**Hand-over note: rescue robot, after the customer visit**

The customer fits out trucks for regional rescue brigades. They want a remote-controlled tracked rescue robot with a six-axis arm that carries a cutter-spreader. It breaks into collapsed buildings and tunnels where nobody may go. Each robot goes into one brigade's truck, and that brigade's own mechanic looks after it.

- **Volume:** 40 a year.
- **Getting there:** it must pass a 900 mm doorway. In the truck it has 1,500 mm of length and 1,500 mm of height, arm folded. The tail lift takes 700 kg. Lashing is by 2 t shackles.
- **Driving:** 1.2 m/s on the level, ramps of 30 degrees, and rubble 100 mm high passing under the belly.
- **Arm:** 20 kg at the tool, with the tips 1.8 m from the shoulder. The tips must also reach the floor ahead of the tracks.
- **Tool, given:** the brigades' standard hydraulic cutter-spreader, rated 63 MPa, about 8 kg, with a round body of 74 mm.
- **Energy:** two hours of mixed work on a charge. The trucks' chargers are 48 V.
- **Safety:** if the power fails or a hose is cut, no joint may drop and the jaws may not let go.
- **Sight:** the operator stands out of view and must see both the way and the jaws.
- **Surroundings:** dust, mud, falling rubble and hose water.
- **Service:** fuses, oil filter and control electronics must be reached with hand tools, with the arm and the large covers left on.

This is a premium product. Reliability sells it, and cost comes second.

We build it in our own steel fabrication and machine shop. At this volume no mould or die can be paid for. Our welded work comes out true to about a millimetre, so anything finer has to be cut afterwards.

The designer's answer:

### What the ramp and the stretched arm ask for

I reckon with 600 kg. A 30 degree ramp then asks for 600 x 9.81 x 0.5 = 2.9 kN of pull. At 2.0 m the payload puts 20 x 9.81 x 2.0 = 390 N m on the shoulder. With the arm's own weight I estimate 1,150 N m. If the arm stands across that ramp, the slew must hold 1,150 x sin 30 = 575 N m.

### Slewing at the front, folding to the rear

The first arm is 800 mm long and folds rearward over the hull. The second arm folds forward again above it. The slew axis stands 277 mm behind the hull's front. In the hull's middle it would be 291 mm further back. The folded elbow would then stick out behind and make the robot 1,514 mm long, too much for the truck. A mast at the rear carries the dome camera. The arm must therefore open 70 degrees at shoulder and elbow before it slews.

### Two drives in a narrow hull

Tracks 150 mm wide on 650 mm centres make 800 mm overall. That leaves a hull of 470 mm, 458 mm inside. Two motors lying across, each 246 mm with brake and encoder, would need 492 mm. So they lie lengthwise and drive right-angle gearboxes of 28:1.

Each gives 9.5 x 28 x 0.92 = 245 N m, which I rate at 240. On the sprocket's 126 mm cord radius the pair pulls 3.8 kN. At 3,000 rpm the eleven teeth of 72 mm pitch give 1.4 m/s. Each sprocket shaft has two 6008 bearings in its own housing, so the gearbox doesn't carry the track's pull.

Rigid wheels would be simpler. On a block, though, one station a side could carry 2.9 kN instead of its even share of 0.74 kN. Instead there are eight sprung stations with 25 mm of travel on the swing arms. At rest a 70 N/mm spring, pressed in by 11 mm, gives 770 N. The front station is a bell crank that also carries the idler. Its 270 N/mm spring has 1.9 kN of preload, so the rated pull in reverse doesn't slacken the track.

### Oil for the joints too

The tool needs oil in any case. Electric joints would add a second system: with the track's 9.5 N m motor, the shoulder alone would need at least 121:1, plus a brake. I choose oil at 16 MPa throughout. An intensifier of 4:1 behind a 15.5 MPa reducing valve gives the tool 62 MPa.

The shoulder has to turn 147 degrees. Its 60/25 mm cylinder pulls 37 kN over 184 mm. Pinned straight to the turret, it would have a lever of about 27 mm at the ends, or 1,000 N m, which is too little. A link and a rocker keep at least 41 mm, or 1,500 N m.

### What each axis has in hand

- **Slew:** 600 N m against 575. When the accumulator is down to 15 MPa only 562 remain, so across such a ramp the loaded arm must be drawn in a little. At the 1.8 m asked for, it needs at most 575 - 20 x 9.81 x 0.2 x 0.5 = 555; so thin a margin has to be tested.
- **Shoulder:** 1,500 N m against 1,150.
- **Elbow:** 23.6 kN on at least 35 mm gives 820 N m, against an estimated 500.
- **Forearm roll:** 300 N m against about 190, with the tool bent square to the forearm.
- **Wrist pitch:** 9.7 kN on 25 mm gives 240 N m, against an estimated 190.
- **Tool roll:** 150 N m against less than 50.

The slew and both rolls are bought helical actuators with their own bearings. Their supplier must confirm the tipping moments. Two 10 mm dowels at each output carry the torque, one of them in a radial slot, so that their spacing needn't match exactly.

### Holding with no power

Every cylinder has a counterbalance valve on its barrel, and every rotary actuator a load-holding valve. No hose lies between a held load and its valve. The cutter-spreader is ordered with a double check valve on its own cylinder. The stop button drops the drivers' supply and the valves' 24 V. The track brakes then close, the servo valves centre and the accumulator empties.

### Valves near their joints

One central valve block would send twelve hoses over the shoulder. I split the seven servo valves: two on the hull, three under the first arm and two on the second. Four hoses now cross the shoulder: pressure, return and the forearm roll's pair. The slack for slewing and lifting hangs in loops outside the deck, so no hose slides in the grommet. Clips hold the bundles along both arms. The cables run with them.

### Pieces for a shop without dies

Hull, arms and turret are mostly laser-cut S355, welded. The arms' side plates are 5 mm. A 3 mm plate under the cylinders closes the lower part of the first arm to a box, because an open section twists easily when the slew pushes the upright arm. The main joints' bores and bush faces are cut in one setting after welding. Faces that are only welded get at least 1 mm of play a side.

Joint shafts of 30 and 25 mm are turned from 42CrMo4. Wheels and axles are turned, and swing arms milled, mostly from C45. The third arm is milled from 7075, to save weight where the lever is longest. The manifolds are milled and cross-drilled from 6061. The covers are folded from 2 mm DC01 in flat facets, which need no press tool; only the pump's dome is spun.

Motors, gearboxes, cylinders, valves, dampers, tracks, cameras and battery are bought.

### Building it and getting back in

The hull comes first, then suspension, drives, tracks and lids. The power unit and the covers follow, nose to tail. Then come mast, turret and first arm. Elbow, forearm and wrist are joined on the bench and put on as one, and the tool follows. Battery and motor drivers go in near the end, from below, each on its own belly plate.

The power fuses sit in a sealed box on the rear plate. The control board, which carries the small ones, draws out 170 mm behind a hatch with eight M6 screws. The filter stands under a small cover with two screws, and its bowl lifts out through the deck.

### Check against the brief

- **Width, length, height:** met, at 800, about 1,340 and about 1,340 mm against 900, 1,500 and 1,500.
- **Mass:** my budget is 520 kg, but the pieces add up to about 597 kg. Under 700 kg either way; to be weighed.
- **Speed:** met, at 1.4 m/s against 1.2.
- **Belly:** met at rest, with 128 mm, and by calculation when the rear springs are fully pressed in. With 36 mm of travel the hull's rear would sink by 44 mm and keep only about 90 mm, so the bump rubbers stop the swing arms after 25 mm. The floor there, 135 mm up at rest, then sinks by 25 x 44 / 36 = 31 mm, to 104 mm; to be tested on a ramp, where the rubbers give and the front may lift. Wheels pushed 4 mm further up would use up the rest, and the stops would have to come sooner.
- **Ramp:** the pull is met, 3.8 kN against 2.9, if the tracks' rolling resistance stays under the 0.9 between them; to be measured. Grip and tipping are to be tested.
- **Payload and reach:** torque and reach are met by calculation. The elbow never quite straightens, yet shoulder to wrist is 1,338 mm and the tool adds 670, so 2.0 m. The arm's strength, and tipping with it stretched sideways, have to be worked out.
- **Floor:** barely within reach by calculation; to be tested. The elbow gets down to 1,250 mm. Opened to 60 degrees to let the shoulder move, it must then fold back to about 34, so that forearm and tool hang 580 + 674 = 1,254 mm. The tips touch in a small patch about 340 mm ahead of the tracks. With only 4 mm in hand, the shoulder needs a few degrees more before release.
- **Two hours at 48 V:** to be tested. 48 x 80 = 3.8 kWh allows 1.9 kW in the mean. Both tracks at full power would empty the pack in under 40 minutes.
- **Holding:** provided on every joint and on the jaws; to be tested.
- **Sight:** provided, with a nose camera, the dome camera and one beside the jaws. Whether the radio carries their pictures out of rubble and tunnels isn't shown: its range must be tested, and a relay added if it falls short.
- **Tool:** the 74 mm clamp fits. The pressure is missed, with 62 MPa, or 60 when the accumulator is at 15, against 63. The intensifier needs a higher ratio, and its reducing valve a new setting.
- **Shackles:** the fit is met, by four 12 mm eyes with 32 mm holes for 16 mm pins, two on the hull's rear plate and two on its front plate. The front holes lie about 45 mm below the nose's edge, so that the shackles clear it. At 2 t the eye's two 16 mm walls beside the hole carry a mean 19,600 / (2 x 16 x 12) = 51 MPa; its weld and the 6 mm hull plate have yet to be calculated.
- **Dust, water and rubble:** gaskets and glands seal the hull, 2 mm steel, 1.5 over the pump, covers the power unit, and a steel cage guards the dome camera, which would otherwise stand bare on its mast; to be tested. The cage's 5 mm roof lies about 20 mm above the camera, and its four legs stand edge-on to the lens. It is open toward the arm, whose hoses pass about 13 mm from the camera when folded.
- **Service:** met for the fuses, the filter and the control board. Missed for the motor and valve drivers, which come out from below like the battery, with ramps and a jack. The drivers must move to where hand tools reach them from outside. Hatch, fuse box, switch and socket already fill the rear plate, so the drivers' place and cooling have to be worked out.
- **Cost:** not costed.

Three weak spots remain. I estimate 0.8 degrees of twist in the first arm at full slew torque. In long arm work the oil may reach 70 C, and the controller then slows the arm; a larger cooler has to be found. And the robot as a whole isn't rated for explosive gas, though its battery has a flameproof case. It must get a gas detector, itself rated for such gas, that warns the operator and, well below the explosive limit, cuts the battery off inside that case; the robot then stands until the air is clear. The detector's place, and its supply once the battery is off, have to be worked out. The model that follows has neither the detector nor the drivers' new place, and I won't release it until both, and the other changes named above, are made.

design.py (build123d, millimetres) builds the pieces and their assembly, and ends with product, the parts list, where each made piece names the folder of its shop programs. Part 1 of 7:

FILE: design.py
"""Tracked rescue robot with a six-axis hydraulic arm and a cutter-spreader. x runs to the rear, z up."""
import functools
import math
from collections import defaultdict
from contextlib import contextmanager

from build123d import *


# ---- Threads and fits
PITCH = {3: 0.5, 4: 0.7, 5: 0.8, 6: 1, 8: 1.25, 10: 1.5, 12: 1.75, 14: 1.5, 16: 1.5, 18: 1.5, 20: 1.5, 24: 1.5, 25: 1.5, 30: 1.5}  # M14 and up are ports, glands and shaft nuts, fine
PORT_PITCH = {8: 1, 10: 1, 14: 1.5, 16: 1.5}  # ISO 9974 and DIN 906
CLEAR = {3: 3.4, 4: 4.5, 5: 5.5, 6: 6.6, 8: 9, 10: 11}
CAP_HEAD = {3: 5.5, 4: 7, 5: 8.5, 6: 10, 8: 13, 10: 16}  # ISO 4762
HEX_HEAD = {5: (8, 3.5), 6: (10, 4)}  # ISO 4017: flats, height
COUNTERBORE = {3: 6, 4: 8, 5: 10, 6: 11, 8: 14}
PRESS, RUN, SLIP, PILOT = 0.04, 0.05, 0.07, 0.1  # on the shaft: interference, running play, play in a keyed hub, play of a spigot
WELD_PLAY, FACING, END_PLAY = 1, 1.5, 0.5  # a side: between faces that are only welded; stock on those that are faced after welding; from a joint's shaft to its covers
SIDES = (-1, 1)  # near, far
UP, FORWARD, FAR, NEAR, REARWARD, DOWN = (0, 0, 1), (-1, 0, 0), (0, 1, 0), (0, -1, 0), (1, 0, 0), (0, 0, -1)

# ---- Running gear, as (x, z)
TRACK_Y, TRACK_W, TRACK_PITCH, TRACK_LINKS = 325, 150, 72, 41
BAND, CORD, LUG, HORN = 20, 10, 18, 18  # thickness, depth of the steel cords, tread, guide horns
WHEEL_D, IDLER_D, ROLLER_D, WHEEL_W, WHEEL_GAP = 120, 144, 86, 35, 33
WHEEL_WEB, BEARING_FLOOR, CAP_H = (2, 23), 8, 17
WHEEL_HUB = dict(bearing=(20, 47, 20.6), ring=28.6, groove=(19, 1.3), seat=25, seal=(40, 5), cap=72, screws=56)  # 3204, DIN 471
ROLLER_HUB = dict(bearing=(17, 35, 14), ring=22.8, groove=(16.2, 1.1), seat=22, seal=(28, 4), cap=60, screws=45)  # 3003, DIN 471
WHEEL_Z = WHEEL_D / 2 + BAND + LUG
STATION_PITCH = 238
PIVOTS = [(-218 + k * STATION_PITCH, 232) for k in range(3)]
ARM_L, ARM_T, ARM_HUB, ARM_LUG = 180, 30, 44, (120, 41)
ARM_DROP = math.degrees(math.asin((PIVOTS[0][1] - WHEEL_Z) / ARM_L))
CRANK_PIVOT, CRANK_L, CRANK_RISE, CRANK_LUG = (-327, 194), 221, 29, (94, 29)
CRANK_FIXTURE = [(156, -13), (27, -88)]  # holes that hold it on the mill, behind the wheels
FIRST_WHEEL = (-426, WHEEL_Z)
ROLLERS = [(-20, 403), (258, 403)]
SPROCKET, SPROCKET_TEETH, SPROCKET_WINDOWS, SPROCKET_T = (552, 234), 11, 6, 20
SPROCKET_R = SPROCKET_TEETH * TRACK_PITCH / (2 * math.pi) - CORD
DAMPER_L, DAMPER_EYE, DAMPER_SEATS, DAMPER_LEAN, COIL_TURNS = 165, 18, (45, 140), 3, 7
# The front one is the idler's recoil spring too: its 1.9 kN of preload keep the crank still under the rated pull in reverse, and its bump rubber is the crank's stop
DAMPERS = {"Damper": dict(rebound=4, bump=22.5, coil=39, wire=7, free=106, rate=70), "Front damper": dict(rebound=0, bump=13.3, coil=40, wire=10, free=102, rate=270)}  # travel and rate
ARM_RANGE, CRANK_RANGE = (0, 10.8), (-8, 0)
POST_D, POST_BASE, POST_SPIGOT, POST_BORE, POST_BUSH = 65, 84, 46, 42, 71
POST_BOLTS, POST_SCREWS, POST_CAP_T = 66, 54, 8
POST_PLAY = 0.1  # the bush closes in by half of it when pressed
ARM_NIPPLE, CRANK_NIPPLE = 135, 90  # where the grease nipple points on the hub
BRACKET_H, BRACKET_EAR, BRACKET_FACE, BRACKET_NECK, BRACKET_BACK = 30, 10, 350, 30, 60  # the last: from a single bracket's ear to its origin
BRACKET_FOOT, BRACKET_ROWS, BRACKET_EDGE, BRACKET_PAD = 14, 44, 10, (24, 10)
SINGLE_BOLTS, DOUBLE_BOLTS = (-20, 70), (-70, 70)
BEAM, BEAM_DROP, BEAM_FACE, BEAM_BOLTS = 50, 85, 345, 30  # roller bracket
TENSION_SLOT, TENSION_FORK = 35, 30  # the fork's floor and tip, from the idler's axis
TENSION_WINDOW, TENSION_STUD, TENSION_THREAD, TENSION_NUT = (86, 32, 30), 125, 9, (28, 15)  # window: behind the idler, length, height
IDLER_COLLAR, IDLER_WASHER, IDLER_NUT = 48, (56, 31, 4), (30, 44, 10.7)  # ISO 7089; slotted nut GUK 6: thread, outside, height

# ---- Hull
HULL_Y, HULL_T, RIM_T = 235, 6, 10
FOAM_T, GASKET_T = 3, 2  # closed-cell foam, and the washers that it is squeezed down to
HULL_FRONT, HULL_REAR, HULL_FLOOR, HULL_TOP = -520, 616, 141, 364
BELLY = [(HULL_FRONT + HULL_T, HULL_TOP), (HULL_FRONT + HULL_T, 252), (-428, HULL_FLOOR), (555, HULL_FLOOR), (HULL_REAR - HULL_T, 196), (HULL_REAR - HULL_T, HULL_TOP)]
BAYS, BAY_Y, LID_SPLIT = [(-488, -129), (-76, 584)], 197, -102.5
LID_Z = HULL_TOP + RIM_T + GASKET_T
FRONT_LID_T, REAR_LID_T, LID_SCREW_Y = 12, 6, 214
FRONT_LID_TOP, REAR_LID_TOP = LID_Z + FRONT_LID_T, LID_Z + REAR_LID_T
FRONT_LID_SCREWS = [(x, s * y) for x, y in ((-504, 100), (-400, LID_SCREW_Y), (-114, 100)) for s in SIDES]
REAR_LID_SCREWS = [(x, s * y) for x, y in ((-91, 100), *((x, LID_SCREW_Y) for x in (20, 135, 250, 495, 570)), (600, 100)) for s in SIDES]
HATCH, HATCH_Z, HATCH_RIM, HATCH_T, SHELF, SHELF_TOP = (140, 90), 285, 26, 8, (230, 124), 250  # in the rear plate
SHELF_RAIL_Y, SHELF_TRAVEL, SHELF_PLAY = 55, 170, 0.25
TOW_EYE_Y, TOW_EYE_Z, TOW_EYE = 205, (302, 250), (64, 32)  # heights on the front and the rear plate; outside and hole
STAY_Z, STAY_W, STAY_T, STAY_SCREWS = (298, 338), 60, 4, [(-18, 310), (18, 310)]  # from the hull's front to the chin
HATCH_RUBBER, HATCH_GAP = 2, 1.6  # its gasket, and the washers that it is squeezed down to
BATTERY_X, TRAY_X, BELLY_OPENING, BELLY_RIM, BELLY_PLATE_T = -248, 100, (296, 392), 24, 5  # two like plates in the floor
BELLY_PLATE_TOP = HULL_FLOOR - HULL_T - HATCH_GAP
RAIL_L, RAIL_Y, RAIL_W, RAIL_T, RAIL_HOLES = 290, 58, 30, 10, 270
RAIL_TOP = BELLY_PLATE_TOP + RAIL_T
REAR_FITTINGS = {"Main switch": ((135, 322), 72, 58, 44), "Charging socket": ((199, 324), 52, 34, 30)}  # place, flange, body, depth
FUSE_BOX_AT, FUSE_FLANGE, FUSE_BOX, FUSE_NECK, FUSE_NECK_Z = (-146, 292), (92, 132), (64, 124, 44), (60, 42, 18), 32  # on the rear plate

# ---- Track drive
DRIVE_RATIO, DRIVE_BOLTS, DRIVE_SPIGOT, DRIVE_BEARING = 28, 100, 80, (40, 68, 15)  # 6008
DRIVE_SEATS, DRIVE_HOUSING_L, DRIVE_COLLAR = (-2, 54), 68, 45  # outward from the hull's face
GEARBOX_D, GEARBOX_L, GEARBOX_BORE, GEARBOX_NECK, GEARBOX_INPUT = 110, 134, 32, 124, 79
MOTOR_FLANGE, MOTOR_PILOT, MOTOR_BOLTS, MOTOR_L, MOTOR_SHAFT, BRAKE_L = 130, 110, 145, 170, 22, 48
SPROCKET_HUB, SPROCKET_KEY, GEARBOX_KEY = 50, (12, 8, 45), (10, 8, 70)  # DIN 6885

# ---- Electrics
BATTERY, TRAY_T = (250, 380, 190), 4
TRAY_TOP = RAIL_TOP + TRAY_T
UNITS = {"Motor driver": ((176, 52, 125), [(70, y) for y in (-156, -98, -40)]), "Converter 24 V": ((78, 50, 40), [(16, 22)]), "Converter 12 V": ((78, 50, 32), [(117, 22)]),
         "Contactor": ((56, 56, 70), [(207, 20)]), "Radio": ((56, 96, 34), [(48, 130)]), "Valve driver": ((36, 100, 40), [(130, 130)])}
UNIT_FOOT = 10
BOARD, BOARD_AT, BOARD_HOLES, STANDOFF_H = (150, 100, 1.6), (520, 0), (140, 90), 10
BOARD_PLUGS = {name: (24 * (k % 5 - 2), 38 * SIDES[k // 5]) for k, name in enumerate(("supply", "contactor", "drivers", "radio", "stop", "base bus", "arm bus", "lamps", "fan", "alarm"))}
GLAND_THREAD = 6
LID_GLANDS, PUMP_GLAND = {"nose": (-55, -100), "base": (-55, -140), "arm": (-55, -178), "oil": (435, -140), "tail": (470, -90)}, (262, -110)

# ---- Power unit
SHEET = 2
TANK, TANK_Y, TANK_FOOT = [(40, REAR_LID_TOP + SHEET), (40, 460), (250, 680), (376, 680), (376, REAR_LID_TOP + SHEET)], (-4, 170), 22
FILLER = (326, 95)
PUMP_AT, PUMP_STAND, PUMP_STAND_T, PUMP_BOLTS, PUMP_TANG = (137, -138), (130, 130, 104), 4, 100, (14, 7)
PUMP_SPIGOT, PUMP_RECESS = 50, 4  # the pump is centred in the motor's face
FILTER_AT, COOLER_AT, BASE_VALVES_AT = (14, -120), (442, 115), (-35, 80)
SUCTION_HOSE, HOSE, SMALL_HOSE = 15, 11, 8  # DN10, DN6 and DN4, outside
SERVO_PORT_CIRCLE, SERVO_PORT, SERVO_BOLTS = 12.2, 3.5, (23.8, 26.2)  # valve face ISO 10372-01-01-0-92
SERVO_BODY, SERVO_H = (39, 34, 17), 36
SMALL_BLOCK, SMALL_VALVE_Z, SMALL_PORT_PITCH, SMALL_BLOCK_BOLTS = (84, 54, 44), 18, (24, 26), (74, 44)
UNLOADER_AT, UNLOADER, UNLOADER_PORT_PITCH, DRAIN_AT = (330, -150), (44, 120, 40), 30, (590, -180)
ACCUMULATOR_D, ACCUMULATOR_NECK, ACCUMULATOR_H, ACCUMULATOR_PORT = 95, 40, 162, 18
COOLER_H, COOLER_T, FAN, FAN_Z, DUCT_T = 146, 34, (124, 116, 32), 76, 1.5  # fan: frame, opening, depth

# ---- Covers: corners on the inner faces, far side
DECK, SKIRT = 606, LID_Z + 1
DECK_TOP = DECK + SHEET
J1_X, TAIL_SEAM, SEAM = -243, 383, 0.5
BEND_R, CORNER_GAP = 2, 0.2
NOSE_TOP, NOSE_KNEE, CHIN = (-564, 64, DECK), (-591, 73, 513), (-591, 39, 327)
RIDGE_END, NOSE_END = (-262, 149, DECK), (J1_X - SEAM, HULL_Y, DECK)
CHEEK_SWEEP, BROW_PEAK, SHOULDER_Z, JOWL_FOOT = 0.325, (168, 553), 525, (204, 352)
LAMP_SLOT, LAMP_SLOPE, LAMP_BACK, LAMP_CREASE, LAMP_AT = (428, 494), 0.14, -531, 58, (168, 475)
NOSE_CAMERA, NOSE_CAMERA_Z, SENSOR, SENSOR_Z = (76, 46, 26), 558, (56, 54, 30), 447
SCOOP_X, SCOOP_TOP, SCOOP_FOOT, SCOOP_Y, SCOOP_Z = (-212, 368), (-100, 240), (-83, 219), 190, 518
HOOD_R, HOOD_Z = 91, (522, 648)
DOME = [(HOOD_R, 0), (HOOD_R, 4), (72, 58), (52, 73), (50, 84), (30, 97), (28, 105)]
BLISTER_X, BLISTER_Y, BLISTER_Z = (-20, -13), (-172, -70), 658
BLISTER_SCREW_X, BLISTER_LUG, FILTER_HOLE = 32, (15, 10, 20), 58
DECK_SCREW, DECK_PLUG_AT, DECK_PLUG_HOLE = (-56, -117), (38, 118), 20
TAB, HOUSING_SCREW_Y, HOUSING_SCREW_Z, HOUSING_CORNER_SCREW = (45, 24), 36, 643, (458, -40)
HOUSING_Z, HOUSING_Y, HOUSING_TOP_Y = 696, (-64, 186), (-52, 178)
HOUSING_FRONT, HOUSING_TOP_FRONT, HOUSING_CORNER, HOUSING_REAR = 165, 215, (75, 54), (548, 530)
TAIL_STEP, TAIL_LEDGE, BUSTLE_X, BUSTLE_Y, TAIL_END = (478, 531), 474, 550, (-130, 190), 618
GROMMET_AT, GROMMET_HOLE = (-185, -152), 54
RING_D, RING_H, RING_BOLTS = 224, 18, 200
HOOP_X, HOOP_TUBE, HOOP_WALL, HOOP_PLATE, FOOT_T, FOOT_SCREWS = (-230, 397), 25, 3, 8, 5, 28
DECK_SCREW_Y, SIDE_SCREW_Z = 195, (478, 586)
REST_AT, REST_TUBE, REST_TOP = (497, 0), 40, 950
ANTENNAS = [(552, (s * HULL_Y + y) / 2) for s, y in zip(SIDES, BUSTLE_Y)]  # each in the middle of its ledge
STOP_AT, ALARM_AT = (-60, 100), (-60, 38)  # stop button and alarm: across and up the tail's slope

# ---- Mast and dome camera
MAST_AT, MAST_D, MAST_WALL, MAST_TOP, MAST_FLANGE, MAST_BOLTS = (362, -165), 70, 4, 985, (124, 8), 100
MAST_GLAND_Z, MAST_GLAND_TURN = 958, -62
BOWL_AT, BOWL_D, BOWL_H, COLLAR_D, COLLAR_T, COLLAR_BOLTS = (373, -177), 150, 82, 186, 12, 170
CAGE_T, CAGE_H, CAGE_D, CAGE_EDGE, CAGE_LEG = 5, 255, 216, 50, (77.5, 86, 104)  # edge: of the roof, toward the arm; leg: where foot and upright begin and end, from the camera's axis
DOME_FEET, DOME_BASE, DOME_D, DOME_TILT_Z, DOME_HEAD, DOME_PAN, DOME_GRIPS = 110, (16, 54), 150, 158, (74, 88), 197, 245

# ---- Arm
SLEW_FOOT, SLEW_D, SLEW_L, SLEW_FLANGE, SLEW_BOLTS, SLEW_OUTPUT = 562, 132, 211, 186, 162, 72
SLEW_DISC, ROLL_DISC = 14, 10  # thickness of the output flanges
PLATE, THIN, STEP_T, PANEL_T = 12, 5, 2, 3
PEDESTAL_D = 140
TURRET_Z, TURRET_D, TURRET_Y, TURRET_BOLTS, TURRET_CHEEK, TURRET_WALL = SLEW_FOOT + SLEW_L + 2 * PLATE, 204, (50, 65), 178, 66, 10
J2_Z, FIRST_L, FIRST_RISE = 918, 800, 8.5
SECOND_L, ELBOW_OFFSET, SECOND_RISE = 563, 139, 9
TOOL_DROP, TOOL_ROLL = 45, 11
SHOULDER_RANGE, ELBOW_RANGE, WRIST_RANGE, TOOL_RANGE = (0, 147), (0, 120), (-35, 85), (-125, 55)
FORK_Y, END_R, FIRST_DEPTH, FIRST_WEB = 42, 45, 60, (225, 765)
BOSS_FACE, CAP_D, CAP_T, CAP_SCREWS = 62, 80, 10, 64
SHOULDER_SHAFT, JOINT_SHAFT, BUSH_WALL, BUSH_FLANGE = 30, 25, 3, 1.8
PIN, PIN_BOSS, PIN_BOSS_FACE, KEEPER, EYE_W = 20, 54, 60, (34, 4), 25
LINK_FOOT, LINK_HEAD, ROCKER_FOOT = (-36, -60), (-25, 94), (60, -22)  # on the turret; the other two on the first arm
LINK_Y, LINK_T, LINK_W, LINK_BOW, ROCKER_T, ROCKER_W, SLEEVE_D = 10.5, 12, 40, 18, 8, 18, 34
ROCKER_Y, ROCKER_HALF, ROCKER_BOSS = LINK_Y + LINK_T + WELD_PLAY, 33, (38, 32)  # boss: body and spigot
LINK_HALF, ROCKER_FORK = TURRET_Y[0] - 2 * WELD_PLAY, ROCKER_HALF + WELD_PLAY
KNUCKLE, KNUCKLE_EYE, LINK_PIN_SEAT = 25, 22, 5
PIN_GROOVES = {PIN: (19, 1.3), KNUCKLE: (23.9, 1.3)}  # DIN 471
SLEEVE_BUSH, KNUCKLE_BUSH = (PIN, 23, 20), (KNUCKLE, 28, LINK_T)  # ISO 3547
SLEEVE_NIPPLES, KNUCKLE_NIPPLE = {"Shoulder link": 130, "Rocker": 36}, 90  # where the grease nipples point
MAGNET, MAGNET_HOLDER, DOWEL, DOWEL_DEPTH = (6, 3), (14, 8), (10, 20), 8
DOWEL_SLOT, DOWEL_SLOT_DEPTH = 12, 13  # length; depth where it is blind
SHOULDER_BASE, ELBOW_BASE, WRIST_BASE = (441, 57), (496, 57), (248, -22)
ELBOW_LEVER, WRIST_LEVER = (70, 146), (56, -61)  # length, and angle on the link that carries the cylinder
CONNECTOR_Y, CONNECTOR_HUB, CONNECTOR_D = 22, (40, 80), 96
ROD_EYES = [2 * (y - WELD_PLAY) for y in (LINK_Y, CONNECTOR_Y)]
CYLINDERS = {"Shoulder": (60, 25, 285, 184, ROD_EYES[0]), "Elbow": (50, 25, 246, 127, ROD_EYES[1]), "Wrist": (32, 16, 196, 101, ROD_EYES[1])}  # bore, rod, closed, stroke, rod eye
HOLDING_VALVES = {"Shoulder": (14, 50, 56, 30), "Elbow": (14, 50, 56, 30), "Wrist": (10, 40, 44, 24)}  # on the barrels: port thread, length, width, height
ROLL_FLANGE, FOREARM_ROLL, WRIST_FLANGE, TOOL_ROLLER = 400, (104, 145), 120, (96, 136)  # actuators: diameter, length
ROLL_BOLTS, ROLL_OUTPUT, ROLL_PILOT = [(y, z) for y in (-13, 13) for z in (-36, 36)], 56, 30
VENTS = [(566 + 45 * k, -15) for k in range(3)]
MANIFOLD_X, MANIFOLD, MANIFOLD_Y = 435, (330, 50, 70), -20
MANIFOLD_PORT_PITCH, MANIFOLD_SCREWS, MANIFOLD_VALVES = 42, [(-105, -8), (105, 16)], (-105, -21, 63)
BOX_X, BOX_TOP, BOX_T = (230, 650), -14, 3  # closes the first arm's section under the cylinders
CLIP_W, CLIP_T, CLIP_REACH, CLIP_POST, CLIP_STALK = 15, 2.5, 12, (16, 12), 56  # hose clips DIN 3016, and what they stand on
SECOND_TOP, SECOND_PLATE_X, GUARD_SCREW = 37, 75, (374, -28)
HAT_BASE, HAT_TOP, HAT_Y, HAT_H, HAT_T = (96, 362), (160, 332), (33, 29), 50, 1.5
HAT_SCREWS = [(128 + 61 * k, s * 42) for k in range(4) for s in SIDES]
ARM_VALVES_X, ARM_VALVES_WINDOW, HOSE_WINDOW = 232, (70, 48, 11), (312, 372, -28, 28)  # the window passes a socket to each port's adapter
HOSE_WINDOW_R, TRIM_T = 6, 2

# ---- Third arm and tool: x along the tool from the wrist, y to the near side
TOOL_AXIS, BOOSTER_AXIS, TOOL_D, BOOSTER_D = (-62, 114), (42, 114), 74, 60
CLAMP_X, CLAMP_Y, CLAMP_Z, CLAMP_GAP, SADDLE_X, SADDLE_RING, LUG_T = (263, 326), (-120, -4), (63, 165), 1, (238, 329), 24, 27
CLAMP_SCREWS = [(x, TOOL_AXIS[0] + s * 46) for x in (CLAMP_X[0] + 11, CLAMP_X[1] - 11) for s in SIDES]
BOOSTER_X, BOOSTER_SCREWS, BOOSTER_PORTS = (215, 345), 41, 17
JAW_PIVOT, JAW_T, JAW_TAIL, JAW_LINK, JAW_CROSSHEAD, JAW_RANGE = 494, 14, (-12, 55), 62, 12, 48
TOOL_CAMERA_AT, TOOL_CAMERA_TURN, TOOL_CAMERA, CAMERA_SHEET = (460, 49), 32, (62, 56, 96), 3
TOOL_HOSE, GUARD_L, GUARD_TILT, BRACKET_BOLT = 12, 136, 9.5, (382, 148)
CAMERA_FEET = [(15, z) for z in (CLAMP_Z[0] + 8, CLAMP_Z[1] - 8)]


# ---------------------------------------------------------------- Geometry
def polar(r, degrees, about=(0, 0)):
    return (about[0] + r * math.cos(math.radians(degrees)), about[1] + r * math.sin(math.radians(degrees)))


def turned(point, degrees, about=(0, 0)):
    """A point of a link, once the link is turned and set on its pivot."""
    return polar(math.hypot(*point), bearing((0, 0), point) + degrees, about)


def bearing(a, b):
    return math.degrees(math.atan2(b[1] - a[1], b[0] - a[0]))


def less(a, b):
    return tuple(p - q for p, q in zip(a, b))


def circle_of(d, count, start=0, about=(0, 0)):
    return [polar(d / 2, start + 360 * k / count, about) for k in range(count)]


def grid(x, y, about=(0, 0)):
    return [(about[0] + i * x / 2, about[1] + j * y / 2) for i in SIDES for j in SIDES]


def mirrored(point):
    return (point[0], -point[1], *point[2:])


def outline(*corners, bevel=False):
    """A face from its corners; a third number rounds the corner, or bevels it."""
    runs = []
    for before, corner, after in zip(corners[-1:] + corners[:-1], corners, corners[1:] + corners[:1]):
        at = Vector(*corner[:2])
        if len(corner) < 3 or not corner[2]:
            runs.append([at])
            continue
        back, on = (Vector(*before[:2]) - at).normalized(), (Vector(*after[:2]) - at).normalized()
        half, r = math.radians(back.get_angle(on)) / 2, corner[2]
        leg = r if bevel else r / math.tan(half)
        crown = [] if bevel else [at + (back + on).normalized() * (r / math.sin(half) - r)]
        runs.append([at + back * leg, *crown, at + on * leg])
    return joined(runs)


def joined(runs):
    """A face from arcs (three points), bevels (two) and corners (one), with straight lines between them."""
    edges = []
    for run, following in zip(runs, runs[1:] + runs[:1]):
        if len(run) > 1:
            edges.append(Edge.make_three_point_arc(*run) if len(run) == 3 else Edge.make_line(*run))
        if (following[0] - run[-1]).length > 1e-6:
            edges.append(Edge.make_line(run[-1], following[0]))
    face = Face(Wire(edges))
    return face if face.normal_at().Z > 0 else -face


def wraps(circles):
    """For a band laid anticlockwise round circles (x, y, r; r < 0 is a hollow): each circle with the angles at which it arrives and leaves."""
    normals = [bearing(a, b) - math.degrees(math.acos((a[2] - b[2]) / math.dist(a[:2], b[:2]))) for a, b in zip(circles, circles[1:] + circles[:1])]
    return [(c, a, a + ((b - a) % 360 if c[2] >= 0 else -((a - b) % 360))) for c, a, b in zip(circles, normals[-1:] + normals[:-1], normals)]


def wrapped(*circles):
    """The face inside such a band."""
    return joined([[Vector(*polar(c[2], t, c)) for t in ((a, (a + b) / 2, b) if c[2] else (a,))] for c, a, b in wraps(circles)])


def oblong(x0, x1, y0, y1, r=0):
    return outline((x0, y0, r), (x1, y0, r), (x1, y1, r), (x0, y1, r))


def centred(length, width, r=0, at=(0, 0)):
    return oblong(at[0] - length / 2, at[0] + length / 2, at[1] - width / 2, at[1] + width / 2, r)


def slot(a, b, width):
    return wrapped((*a, width / 2), (*b, width / 2))


def hexagon(flats, at=(0, 0)):
    return outline(*circle_of(flats / math.cos(math.pi / 6), 6, 0, at))


# ---------------------------------------------------------------- Features, each added to the part being built
CUT, KEEP = Mode.SUBTRACT, Mode.INTERSECT
ORIGIN = [(0, 0)]


def pad(faces, z0, z1, plane=Plane.XY, mode=Mode.ADD):
    """Extrudes one face or several between two heights over a plane."""
    faces = faces if isinstance(faces, list) else [faces]
    extrude([plane.offset(min(z0, z1)) * face for face in faces], abs(z1 - z0), dir=plane.z_dir, mode=mode)


def boss(d, z0, z1, at=ORIGIN, plane=Plane.XY, mode=Mode.ADD):
    pad([Face(Wire.make_circle(d / 2, Plane(origin=point))) for point in at], z0, z1, plane, mode)


def bore(d, z0, z1, at=ORIGIN, plane=Plane.XY):
    boss(d, z0, z1, at, plane, CUT)


def spin(*profile, at=ORIGIN, plane=Plane.XY, mode=Mode.ADD):
    """Revolves a profile of (radius, height, chamfer) about the plane's normal."""
    body = Solid.revolve(Plane.XZ * outline(*profile, bevel=True), 360, Axis.Z)
    add([plane * Pos(*point) * body for point in at], mode=mode)


def tapped(m, face, depth, at=ORIGIN, plane=Plane.XY, pitch=None):
    """Blind threads from a face (depth < 0 runs against the normal), with the tap drill's run-out and point."""
    pitch, way = pitch or PITCH[m], math.copysign(1, depth)
    core, floor = round(m - pitch + 1e-6, 1) / 2, face + depth + way * 2 * pitch
    spin((0, face), (m / 2, face), (m / 2, face + depth), (core, face + depth), (core, floor), (0, floor + way * 0.6 * core), at=at, plane=plane, mode=CUT)


def drilled(d, face, floor, at=ORIGIN, plane=Plane.XY):
    """Blind holes with the drill's point."""
    spin((0, face), (d / 2, face), (d / 2, floor), (0, floor + math.copysign(0.3 * d, floor - face)), at=at, plane=plane, mode=CUT)


def counterbored(m, z0, seat, z1, at=ORIGIN, plane=Plane.XY):
    bore(CLEAR[m], z0, z1, at, plane)
    bore(COUNTERBORE[m], seat, z1, at, plane)


def countersunk(m, z0, z1, at=ORIGIN):
    """For ISO 10642, flush at z1."""
    rim, r = 1.12 * m, CLEAR[m] / 2
    spin((0, z0), (r, z0), (r, z1 - rim + r), (rim, z1), (0, z1), at=at, mode=CUT)


def ring(outer, inner, z0, z1, chamfer=0.0):
    spin((inner / 2, z0, chamfer), (outer / 2, z0, chamfer), (outer / 2, z1, chamfer), (inner / 2, z1, chamfer))


def facet(corners, out):
    """The plane of a flat facet, its normal on the side of out."""
    points = [Vector(*c) for c in corners]
    normal = sum((a.cross(b) for a, b in zip(points, points[1:] + points[:1])), Vector()).normalized()
    return Plane(points[0], (points[1] - points[0]).normalized(), normal if normal.dot(Vector(*out)) > 0 else -normal)


def folded(facets, t=SHEET, r=BEND_R, beside=()):
    """Sheet folded from facets (corners, outward direction), t thick outward. Edges that two facets share are bends, or open corners
    where a box closes; those shared with a facet beside it are weld seams, set back where they lie in a valley."""
    planes = [facet(*f) for f in (*facets, *beside)]
    loops = [[Vector(*c) for c in f[0]] for f in (*facets, *beside)]
    loops = [loop if facet(loop, plane.z_dir).z_dir.dot(sum((a.cross(b) for a, b in zip(loop, loop[1:] + loop[:1])), Vector())) > 0 else loop[::-1] for loop, plane in zip(loops, planes)]
    sides = [list(zip(loop, loop[1:] + loop[:1])) for loop in loops]
    bends, plates, parent = defaultdict(list), [], {0: None}

    def neighbour(i, a, b):
        return next((j for j, other in enumerate(sides) if j != i and any((a - d).length + (b - c).length < 0.01 for c, d in other)), None)

    for i in (queue := [0]):  # each facet hangs on the first by one row of bends
        for j in (neighbour(i, *side) for side in sides[i]):
            if j is not None and j < len(facets) and j not in parent:
                parent[j] = i
                queue.append(j)
    for i in range(len(facets)):
        normal, lines = planes[i].z_dir, []
        for a, b in sides[i]:
            along, back = (b - a).normalized(), 0.0
            j = neighbour(i, a, b)
            angle = 0 if j is None else math.atan2(normal.cross(planes[j].z_dir).dot(along), normal.dot(planes[j].z_dir))
            is_bend = j in parent and (parent[i] == j or parent[j] == i)
            if is_bend or angle < 0:
                back = (r * is_bend + t * (angle < 0)) * math.tan(abs(angle) / 2)
            back += CORNER_GAP * (j in parent and not is_bend)
            lines.append((a + normal.cross(along) * back, along, j if is_bend else None, angle))
        points = [p + u * ((q - p).cross(v).dot(normal) / u.cross(v).dot(normal)) if u.cross(v).length > 1e-6 else q for (p, u, *_), (q, v, *_) in zip(lines[-1:] + lines[:-1], lines)]
        plates.append(Solid.extrude(Face(Wire.make_polygon(points)), normal * t))
        for k, ((_, along, j, angle), a, b) in enumerate(zip(lines, points, points[1:] + points[:1])):
            before, after = (along * t * (lines[(k + s) % len(lines)][2] is not None) for s in SIDES)  # a relief where two bends meet
            if j is not None:
                bends[min(i, j), max(i, j)].append((a + before, b - after, along, normal, angle))
    for (a, b, along, normal, angle), (c, d, *_) in bends.values():
        a, b = a + along * max(0, (d - a).dot(along)), b + along * min(0, (c - b).dot(along))
        edge = Face(Wire.make_polygon([a, b, b + normal * t, a + normal * t]))
        plates.append(Solid.revolve(edge, abs(math.degrees(angle)), Axis(a - normal * r, along) if angle > 0 else Axis(a + normal * (r + t), -along)))
    add(plates[0].fuse(*plates[1:], tol=1e-4) if len(plates) > 1 else plates[0])


def strip(section, y0, y1, t, r, outside=1):
    """Sheet folded to a section of (x, z) points, from y0 to y1; its thickness lies to the left of the way (outside=1) or the right."""
    folded([([(a[0], y0, a[1]), (b[0], y0, b[1]), (b[0], y1, b[1]), (a[0], y1, a[1])], (outside * (a[1] - b[1]), 0, outside * (b[0] - a[0]))) for a, b in zip(section, section[1:])], t, r)


# ---------------------------------------------------------------- Places that follow from the sizes
WHEELS = [polar(ARM_L, -ARM_DROP, pivot) for pivot in PIVOTS]
IDLER = polar(CRANK_L, 180 - CRANK_RISE, CRANK_PIVOT)
DAMPER_FEET = [turned(mirrored(CRANK_LUG), 180 - CRANK_RISE, CRANK_PIVOT), *(turned(ARM_LUG, -ARM_DROP, pivot) for pivot in PIVOTS)]
DAMPER_HEADS = [polar(DAMPER_L, 90 - DAMPER_LEAN, foot) for foot in DAMPER_FEET[1:]]
DAMPER_HEADS.insert(0, (DAMPER_FEET[0][0] + math.sqrt(DAMPER_L**2 - (DAMPER_HEADS[0][1] - DAMPER_FEET[0][1]) ** 2), DAMPER_HEADS[0][1]))
BRACKET_SPAN, BRACKET_Z = DAMPER_HEADS[1][0] - DAMPER_HEADS[0][0], DAMPER_HEADS[0][1]
BRACKETS = [(DAMPER_HEADS[0][0] + BRACKET_SPAN / 2, BRACKET_Z), *((x - BRACKET_BACK, z) for x, z in DAMPER_HEADS[2:])]
BEAMS = [(x, z - BEAM_DROP) for x, z in ROLLERS]
BRACKET_PADS = [(x + dx, z) for (x, z), bolts in zip(BRACKETS, (DOUBLE_BOLTS, SINGLE_BOLTS, SINGLE_BOLTS)) for dx in bolts]
BRACKET_SCREWS = [(x, z + s * BRACKET_ROWS / 2) for x, z in BRACKET_PADS for s in SIDES]
BEAM_SCREWS = [(x, z + s * BEAM_BOLTS / 2) for x, z in BEAMS for s in SIDES]
POSTS = [CRANK_PIVOT, *PIVOTS]
POST_SHOULDER = TRACK_Y - ARM_T / 2 - 3 - HULL_Y
POST_L = POST_SHOULDER + ARM_T + 5.4
HOOP_Y = HULL_Y - SHEET - HOOP_TUBE / 2
FOOT_HOLES = [[(x + i * FOOT_SCREWS, s * LID_SCREW_Y) for i in SIDES for s in SIDES] for x in HOOP_X]
# On the cords this way is 2,952 mm long, as the track is; the idler takes up 27 mm more, and gives 36 mm for fitting
TRACK_ROUTE = [(*FIRST_WHEEL, WHEEL_D / 2), (*WHEELS[-1], WHEEL_D / 2), (*SPROCKET, SPROCKET_R), (*ROLLERS[1], ROLLER_D / 2), (*ROLLERS[0], ROLLER_D / 2), (*IDLER, IDLER_D / 2)]

J2 = (J1_X, J2_Z)
J3 = polar(FIRST_L, FIRST_RISE, J2)
J5 = turned((-SECOND_L, ELBOW_OFFSET), -SECOND_RISE, J3)
LINK_START = turned(LINK_FOOT, -FIRST_RISE)  # on the first arm
LINK_L, ROCKER_L = math.dist(LINK_START, LINK_HEAD), math.dist(ROCKER_FOOT, LINK_HEAD)
ELBOW_PIN, WRIST_PIN = polar(*ELBOW_LEVER, (FIRST_L, 0)), polar(*WRIST_LEVER)
ELBOW_FLANGE = ROLL_FLANGE + FOREARM_ROLL[1]
TOOL_FLANGE = WRIST_FLANGE + TOOL_ROLLER[1]
JAW_PISTON = JAW_TAIL[0] - math.sqrt(JAW_LINK**2 - (JAW_TAIL[1] - JAW_CROSSHEAD) ** 2)


# ---------------------------------------------------------------- Hull
REAR_PLATE = Plane.YZ.offset(HULL_REAR)
HATCH_SCREWS = [(i * (HATCH[0] + HATCH_RIM) / 2, HATCH_Z + j * (HATCH[1] + HATCH_RIM) / 2) for i in (-1, 0, 1) for j in (-1, 0, 1) if i or j]
LID_SCREWS = FRONT_LID_SCREWS + REAR_LID_SCREWS + FOOT_HOLES[0] + FOOT_HOLES[1]
BELLY_SCREWS = [(i * (BELLY_OPENING[0] + BELLY_RIM) / 6, j * (BELLY_OPENING[1] + BELLY_RIM) / 6) for i in (-3, -1, 1, 3) for j in (-3, -1, 1, 3) if 3 in (abs(i), abs(j))]
RAIL_SCREWS, FUSE_BOX_SCREWS = grid(RAIL_HOLES, 2 * RAIL_Y), grid(FUSE_FLANGE[0] - 14, FUSE_FLANGE[1] - 14)


def fitting_screws(name, at=(0, 0)):
    pitch = REAR_FITTINGS[name][1] - 14
    return grid(pitch, pitch, at)


def make_hull_belly():
    with BuildPart() as part:
        strip(BELLY, HULL_T - HULL_Y, HULL_Y - HULL_T, HULL_T, 10, outside=-1)
        pad(centred(*HATCH, 8, (0, HATCH_Z)), -HULL_T, 0, REAR_PLATE, CUT)
        bore(6, -HULL_T, 0, HATCH_SCREWS, REAR_PLATE)
        bore(6, HULL_FRONT, HULL_FRONT + HULL_T, STAY_SCREWS, Plane.YZ)
        for name, (at, _, body, _) in REAR_FITTINGS.items():
            bore(body + 1, -HULL_T, 0, [at], REAR_PLATE)
            bore(5, -HULL_T, 0, fitting_screws(name, at), REAR_PLATE)
        pad(centred(FUSE_NECK[0] + 1, FUSE_NECK[1] + 1, 6, (FUSE_BOX_AT[0], FUSE_BOX_AT[1] + FUSE_NECK_Z)), -HULL_T, 0, REAR_PLATE, CUT)
        bore(5, -HULL_T, 0, shifted(FUSE_BOX_SCREWS, FUSE_BOX_AT), REAR_PLATE)
        for x in (BATTERY_X, TRAY_X):
            pad(centred(*BELLY_OPENING, 8, (x, 0)), HULL_FLOOR - HULL_T, HULL_FLOOR, mode=CUT)
            bore(6, HULL_FLOOR - HULL_T, HULL_FLOOR, shifted(BELLY_SCREWS, (x, 0)))
    return part.part


def make_hull_side():
    t, (_, knee, toe, heel, hip, _) = HULL_T, BELLY
    with BuildPart() as part:
        pad(outline((HULL_FRONT, HULL_TOP), (HULL_FRONT, knee[1] - 4, 10), (toe[0] - 4, toe[1] - t, 10), (heel[0] + 4, heel[1] - t, 10), (HULL_REAR, hip[1] - 4, 10), (HULL_REAR, HULL_TOP)), 0, t)
        bore(POST_SPIGOT + 0.3, 0, t, POSTS)
        bore(DRIVE_SPIGOT + 0.3, 0, t, [SPROCKET])
        bore(CLEAR[8], 0, t, [p for post in POSTS for p in circle_of(POST_BOLTS, 3, 0, post)] + BRACKET_SCREWS + BEAM_SCREWS + circle_of(DRIVE_BOLTS, 6, 30, SPROCKET))
    return part.part


def make_hull_rim():
    with BuildPart() as part:
        pad(oblong(HULL_FRONT, HULL_REAR, -HULL_Y, HULL_Y, 3), 0, RIM_T)
        pad([oblong(*bay, -BAY_Y, BAY_Y, 8) for bay in BAYS], 0, RIM_T, mode=CUT)
        bore(8, 0, RIM_T, LID_SCREWS)
    return part.part


def belly_outline(t):
    pad(centred(BELLY_OPENING[0] + 2 * BELLY_RIM, BELLY_OPENING[1] + 2 * BELLY_RIM, 12), 0, t)


def make_belly_plate():
    """Carries the battery, or the tray with the drivers: with the robot on ramps, either comes down on a jack. z points down."""
    with BuildPart() as part:
        belly_outline(BELLY_PLATE_T)
        countersunk(6, 0, BELLY_PLATE_T, BELLY_SCREWS)
    return part.part


def make_belly_gasket():
    with BuildPart() as part:
        belly_outline(HATCH_RUBBER)
        pad(centred(*BELLY_OPENING, 8), 0, HATCH_RUBBER, mode=CUT)
        bore(13, 0, HATCH_RUBBER, BELLY_SCREWS)
    return part.part


def make_floor_rail():
    with BuildPart() as part:
        pad(centred(RAIL_L, RAIL_W), 0, RAIL_T)
        bore(6, 0, RAIL_T, [(s * RAIL_HOLES / 2, 0) for s in SIDES])
    return part.part


def make_lid_gasket():
    with BuildPart() as part:
        pad(oblong(HULL_FRONT + 2, HULL_REAR - 2, 2 - HULL_Y, HULL_Y - 2, 6), 0, FOAM_T)
        pad([oblong(*bay, -BAY_Y, BAY_Y, 8) for bay in BAYS], 0, FOAM_T, mode=CUT)
        bore(20, 0, FOAM_T, LID_SCREWS)
    return part.part


def hatch_outline(t, holes):
    pad(centred(HATCH[0] + 2 * HATCH_RIM, HATCH[1] + 2 * HATCH_RIM, 12, (0, HATCH_Z)), 0, t)
    bore(holes, 0, t, HATCH_SCREWS)


def make_hatch():
    with BuildPart() as part:
        hatch_outline(HATCH_T, CLEAR[6])
    return part.part


def make_hatch_gasket():
    with BuildPart() as part:
        hatch_outline(HATCH_RUBBER, 13)
        pad(centred(*HATCH, 8, (0, HATCH_Z)), 0, HATCH_RUBBER, mode=CUT)
    return part.part


SHELF_STOP = (HULL_REAR - HULL_T - SHELF_TRAVEL - 3, 0)


def make_shelf():
    """Welded to the hatch: the control board draws out on it until the stop screw meets the sill."""
    with BuildPart() as part:
        pad(oblong(HULL_REAR - SHELF[0], HULL_REAR + HATCH_GAP, -SHELF[1] / 2, SHELF[1] / 2), 0, TRAY_T)
        bore(3, 0, TRAY_T, grid(*BOARD_HOLES, BOARD_AT))
        bore(6, 0, TRAY_T, [SHELF_STOP])
    return part.part


def make_shelf_rail():
    """Welded to the rear plate under and over the opening; the shelf's edge runs in its slot."""
    wall, tail, low, high = HULL_REAR - HULL_T, HULL_REAR - SHELF[0], SHELF_TOP - TRAY_T - SHELF_PLAY, SHELF_TOP + SHELF_PLAY
    sill, head = (HATCH_Z + s * (HATCH[1] / 2 + 22) for s in SIDES)
    with BuildPart() as part:
        pad(outline((wall, sill), (wall, head), (wall - 16, head, 4), (wall - 45, high + 14, 8), (tail - 12, high + 14, 4), (tail - 12, low - 14, 4), (wall - 60, low - 14, 8)), 0, TRAY_T)
        pad(outline((tail - 2, low), (wall - 3, low), (wall, low - 1), (wall, high + 1), (wall - 3, high), (tail - 2, high)), 0, TRAY_T, mode=CUT)
    return part.part


def make_hatch_pull():
    with BuildPart() as part:
        pad(outline((0, -50), (36, -50, 14), (36, 50, 14), (0, 50), (0, 40), (26, 40, 6), (26, -40, 6), (0, -40)), 0, HULL_T)
    return part.part


def make_tow_eye():
    """Takes a 2 t shackle, for the winch and for lashing."""
    d, hole = TOW_EYE
    with BuildPart() as part:
        pad(wrapped((0, -0.7 * d, 0), (d / 2 + 2, 0, d / 2), (0, 0.7 * d, 0)), 0, PLATE)
        bore(hole, 0, PLATE, [(d / 2 + 2, 0)])
    return part.part


def make_front_lid():
    with BuildPart() as part:
        pad(oblong(HULL_FRONT + 2, LID_SPLIT - SEAM, 2 - HULL_Y, HULL_Y - 2, 6), 0, FRONT_LID_T)
        bore(CLEAR[8], 0, FRONT_LID_T, FRONT_LID_SCREWS + FOOT_HOLES[0])
        bore(20, 0, FRONT_LID_T, [(J1_X, 0)])  # gland for the slew encoder
    return part.part


TANK_SCREWS = [(x, y) for x in (TANK[0][0] - TANK_FOOT / 2 - 2, TANK[-1][0] + TANK_FOOT / 2 + 2) for y in (TANK_Y[0] + 25, TANK_Y[1] - 25)]
PUMP_FEET = grid(PUMP_STAND[0] + 40, PUMP_STAND[1] - 40)
FILTER_FEET, COOLER_FEET, REST_FEET = [(0, s * 33) for s in SIDES], [(-27, s * 50) for s in SIDES], grid(60, 60)
UNLOADER_FEET, DRAIN_FEET = [(0, s * (UNLOADER[1] / 2 + 7)) for s in SIDES], [(0, s * 21) for s in SIDES]
SMALL_BLOCK_SCREWS = grid(*SMALL_BLOCK_BOLTS)


def shifted(points, by):
    return [(x + by[0], y + by[1]) for x, y in points]

def make_rear_lid():
    t = REAR_LID_T
    with BuildPart() as part:
        pad(oblong(LID_SPLIT + SEAM, HULL_REAR - 2, 2 - HULL_Y, HULL_Y - 2, 6), 0, t)
        bore(CLEAR[8], 0, t, REAR_LID_SCREWS + FOOT_HOLES[1])
        bore(20, 0, t, LID_GLANDS.values())
        bore(25, 0, t, [PUMP_GLAND])
        bore(6, 0, t, TANK_SCREWS + shifted(PUMP_FEET, PUMP_AT) + shifted(FILTER_FEET, FILTER_AT) + shifted(COOLER_FEET, COOLER_AT) + shifted(REST_FEET, REST_AT)
             + shifted(UNLOADER_FEET, UNLOADER_AT) + shifted(DRAIN_FEET, DRAIN_AT))
        bore(4, 0, t, [turned(p, 90, BASE_VALVES_AT) for p in SMALL_BLOCK_SCREWS])
    return part.part


# ---------------------------------------------------------------- Wheels and suspension
def bearing_top(hub):
    return BEARING_FLOOR + hub["bearing"][2]


def make_wheel(d, hub):
    """A double-row bearing goes in from the cap's side, a lip seal from the arm's."""
    rim, seat, lip = d / 2 - 7, hub["bearing"][1] / 2, hub["seal"][0] / 2
    with BuildPart() as part:
        spin((lip, WHEEL_WEB[0], 0.5), (rim, WHEEL_WEB[0], 0.5), (rim, 0, 1), (d / 2, 0, 2), (d / 2, WHEEL_W, 2), (rim, WHEEL_W, 1.5), (rim, WHEEL_WEB[1], 3),
             (seat, WHEEL_WEB[1], 0.5), (seat, BEARING_FLOOR), (lip, BEARING_FLOOR))
        tapped(4, WHEEL_WEB[1], -10, circle_of(hub["screws"], 4))
    return part.part


def make_hub_cap(hub):
    """Clamps the bearing's outer ring: by a recess where the ring stands proud of the wheel, else by a spigot."""
    r, lip, ring_top = hub["bearing"][1] / 2, hub["seal"][0] / 2, bearing_top(hub) - WHEEL_WEB[1]
    seat = [(r + PILOT / 2, ring_top), (r + PILOT / 2, 0, 0.5)] if ring_top > 0 else [(r - PILOT / 2, ring_top, 0.3), (r - PILOT / 2, 0)]
    with BuildPart() as part:
        spin((0, CAP_H - 4), (lip, CAP_H - 4), (lip, ring_top), *seat, (hub["cap"] / 2, 0, 0.5), (hub["cap"] / 2, CAP_H, 1), (0, CAP_H))
        counterbored(4, 0, CAP_H - 4.5, CAP_H, circle_of(hub["screws"], 4))
    return part.part


def make_wheel_seal(hub):
    return make_ring(hub["seal"][0], hub["seat"] - PILOT, hub["seal"][1])


def axle_end(hub):
    """From the bearing's shoulder, on which the seal runs, to the end with the circlip's groove."""
    (d, _, width), (groove, gap), top = hub["bearing"], hub["groove"], WHEEL_GAP + bearing_top(hub)
    return [((hub["seat"] - PILOT) / 2, top - width, 0.5), (d / 2, top - width), (d / 2, top), (groove / 2, top), (groove / 2, top + gap), (d / 2, top + gap), (d / 2, top + 5, 1), (0, top + 5)]


def make_axle(hub):
    seat, half, end = hub["seat"], ARM_T / 2, axle_end(hub)
    with BuildPart() as part:
        spin(*[(r, -z, *c) for r, z, *c in end[::-1]], (end[0][0], -half - 1), ((seat + PRESS) / 2, -half), ((seat + PRESS) / 2, half), (seat / 2 + 2.5, half), (seat / 2 + 2.5, half + 5, 0.5), (end[0][0], half + 5), *end)
    return part.part


IDLER_NECK = WHEEL_HUB["seat"] / 2 - PILOT
STUD_END, IDLER_THREAD = TENSION_THREAD - IDLER_NECK, (ARM_T / 2 + 1.5, WHEEL_GAP)


def make_idler_axle():
    """Slides in the crank's fork; once the track is tensioned, its nut clamps the fork against the collar.
    The tension stud is locked in a blind thread on the side that bending compresses."""
    fork, end, thread = ARM_T / 2, axle_end(WHEEL_HUB), IDLER_NUT[0] / 2
    inner = [(IDLER_NECK, fork), (IDLER_COLLAR / 2, fork), (IDLER_COLLAR / 2, fork + 6, 0.5), (end[0][0], fork + 6), *end]
    with BuildPart() as part:
        spin(*[(r, -z, *c) for r, z, *c in inner[::-1]], (IDLER_NECK, IDLER_THREAD[0]), (thread, IDLER_THREAD[0]), (thread, IDLER_THREAD[1], 1), (end[0][0], IDLER_THREAD[1]), *end)
        tapped(10, -IDLER_NECK, TENSION_THREAD + 1.5, plane=Plane.YZ)
    return part.part


def make_idler_nut():
    """Tightened with a hook spanner between the crank and the outer wheel."""
    m, d, height = IDLER_NUT
    with BuildPart() as part:
        spin((m / 2, 0), (d / 2, 0, 1), (d / 2, height - 3), (d / 2 - 3, height - 3), (d / 2 - 3, height, 1), (m / 2, height))
        pad([Rot(0, 0, 90 * k) * centred(5, 5, at=(d / 2, 0)) for k in range(4)], 0, height, mode=CUT)
    return part.part


def make_tension_nut():
    """Turned with a 6 mm tommy bar from the side, through the crank's window."""
    d, length = TENSION_NUT
    with BuildPart() as part:
        spin((5, 0), (8, 0), (8, 3), (d / 2, 3, 0.5), (d / 2, length, 0.5), (5, length))
        for turn in range(0, 360, 60):
            drilled(6.1, d / 2, 7.5, plane=Plane((0, 0, length - 6), z_dir=(*polar(1, turn), 0)))
    return part.part


def damper_fork(at, end=32):
    """The slot for a damper's eye, and its bolt hole."""
    pad(oblong(at[0] - 32, at[0] + end, (ARM_T - DAMPER_EYE) / 2 - 0.2, (ARM_T + DAMPER_EYE) / 2 + 0.2, 7.5), 14 - at[1], -20 - at[1], Plane.XZ, CUT)
    bore(10.2, 0, ARM_T, [at])


def on_rim(r, turn, z, about=(0, 0)):
    """A plane on a round edge, facing outward."""
    return Plane((*polar(r, turn, about), z), UP, (*polar(1, turn), 0))


def hub_nipple(turn):
    return on_rim(ARM_HUB, turn, ARM_T / 2)


def make_swing_arm():
    x, y = ARM_LUG
    with BuildPart() as part:
        pad(wrapped((0, 0, ARM_HUB), (66, -50, -30), (ARM_L, 0, 22), (x + 25, y - 10, -10), (x, y, 12), (x - 25, y - 10, -10), (64, 52, -30)), 0, ARM_T)
        damper_fork(ARM_LUG)
        bore(POST_BUSH, 0, ARM_T)
        bore(WHEEL_HUB["seat"], 0, ARM_T, [(ARM_L, 0)])
        bore(6, -12, 0, plane=hub_nipple(ARM_NIPPLE))
    return part.part


CRANK_WHEEL = mirrored(turned(less(FIRST_WHEEL, CRANK_PIVOT), CRANK_RISE - 180))


def make_bell_crank():
    """Carries the first road wheel and, in a fork, the idler."""
    (x, y), tip, seat = CRANK_LUG, CRANK_L + TENSION_FORK, WHEEL_HUB["seat"]
    (behind, *window), floor = TENSION_WINDOW, CRANK_L - TENSION_SLOT + TENSION_THREAD - TENSION_STUD
    with BuildPart() as part:
        pad(wrapped((0, 0, ARM_HUB), (-25, -76, -30), (*CRANK_WHEEL, 22), (62, -48, -20), (tip - 4, -19, 4), (tip - 4, 19, 4), (x + 25, y + 4, -10), (x, y, 12), (x - 25, y - 10, -10)), 0, ARM_T)
        damper_fork(CRANK_LUG, 22)
        pad(oblong(CRANK_L - TENSION_SLOT, tip + 20, -seat / 2, seat / 2, 6), 0, ARM_T, mode=CUT)
        pad(centred(*window, 5.5, (CRANK_L - behind, 0)), 0, ARM_T, mode=CUT)
        drilled(10.5, CRANK_L, floor, [(0, ARM_T / 2)], Plane.YZ)  # the stud slides in it
        bore(POST_BUSH, 0, ARM_T)
        bore(seat, 0, ARM_T, [CRANK_WHEEL])
        bore(CLEAR[6], 0, ARM_T, CRANK_FIXTURE)
        bore(6, -12, 0, plane=hub_nipple(CRANK_NIPPLE))
    return part.part


def make_pivot_post():
    with BuildPart() as part:
        spin((0, -5), (POST_SPIGOT / 2, -5, 1), (POST_SPIGOT / 2, 0), (POST_BASE / 2, 0, 0.5), (POST_BASE / 2, 22), (POST_BASE / 2 - 6, 28), (POST_BASE / 2 - 6, POST_SHOULDER, 0.5), ((POST_D - POST_PLAY) / 2, POST_SHOULDER),
             ((POST_D - POST_PLAY) / 2, POST_L, 1), (POST_BORE / 2, POST_L, 0.5), (POST_BORE / 2, 6), (0, 6))
        tapped(8, 0, 16, circle_of(POST_BOLTS, 3))
        tapped(5, POST_L, -11, circle_of(POST_SCREWS, 4, 45))
    return part.part


def make_pivot_bush():
    """Grease runs round its groove and through three holes to the post, and drives the dirt out at both ends."""
    r, middle = (POST_BUSH + 1.5 * PRESS) / 2, ARM_T / 2
    with BuildPart() as part:
        spin((POST_D / 2, -2.8, 0.5), (POST_BUSH / 2 + 3, -2.8), (POST_BUSH / 2 + 3, 0), (r, 0), (r, middle - 3), (r - 1, middle - 3), (r - 1, middle + 3), (r, middle + 3), (r, ARM_T + 2.2, 0.5), (POST_D / 2, ARM_T + 2.2, 0.5))
        for turn in range(0, 360, 120):
            bore(3, -5, 0, plane=on_rim(r, turn + 45, middle))
    return part.part


def make_pivot_cap():
    with BuildPart() as part:
        spin((0, -3), ((POST_BORE - PILOT) / 2, -3, 0.5), ((POST_BORE - PILOT) / 2, 0), (ARM_HUB - 1, 0, 0.5), (ARM_HUB - 1, POST_CAP_T, 1), (0, POST_CAP_T))
        counterbored(5, 0, POST_CAP_T - 5, POST_CAP_T, circle_of(POST_SCREWS, 4, 45))
    return part.part


def bracket_screws(bolts):
    return [(x, s * BRACKET_ROWS / 2) for x in bolts for s in SIDES]


def make_spring_bracket(ears, bolts):
    """A block on a wide foot, with a fork for a damper at each of the ears; z points away from the hull."""
    face, eye, r = BRACKET_FACE - HULL_Y, TRACK_Y - HULL_Y, 7.5
    half, high, low, foot = max(ears) - BRACKET_NECK, BRACKET_H / 2, BRACKET_EAR, BRACKET_ROWS / 2 + BRACKET_EDGE
    root, tip = eye - DAMPER_EYE / 2 - 11, max(ears) + low
    side_views = [[(half, 0), (half, root, r), (tip, root), (tip, face)] if s * max(ears) in ears else [(half, 0), (half, face)] for s in (1, -1)]
    with BuildPart() as part:
        pad(outline(*side_views[0], *((-x, *rest) for x, *rest in side_views[1][::-1])), -high, high, Plane.XZ)
        for ear in ears:
            s = math.copysign(1, ear)
            flank = [(s * half, high), (s * (half + 7), low, 11), (s * tip, low, low)]
            pad(outline(*flank, *map(mirrored, flank[::-1]), (s * (tip + 5), -high - 5), (s * (tip + 5), high + 5)), 0, face, mode=CUT)
            pad(centred(48, DAMPER_EYE + 0.4, r, (ear + s * 4, eye)), -high, high, Plane.XZ, CUT)
            bore(10.2, eye, face, [(ear, 0)])
            bore(10, root, eye, [(ear, 0)])
            pad(joined([[Vector(s * half, BRACKET_FOOT)], [Vector(s * x, z) for x, z in (polar(r, a, (half + r, BRACKET_FOOT + r)) for a in (180, 225, 270))]]), -high, high, Plane.XZ)  # fillet
        pad(oblong(bolts[0] - BRACKET_EDGE, bolts[1] + BRACKET_EDGE, -foot, foot), 0, BRACKET_FOOT)
        pad(oblong(8 - half, half - 8, 26, face - 12, 9), -high, high, Plane.XZ, CUT)
        bore(CLEAR[8], 0, BRACKET_FOOT, bracket_screws(bolts))
    return part.part


def make_bracket_pad():
    """Welded inside the hull's side and under its rim, so that a bracket's screws are tightened from outside."""
    width, t = BRACKET_PAD
    with BuildPart() as part:
        pad(oblong(-width / 2, width / 2, -(BRACKET_ROWS + width) / 2, math.floor(HULL_TOP - BRACKET_Z), 3), 0, t)
        bore(8, 0, t, bracket_screws([0]))
    return part.part
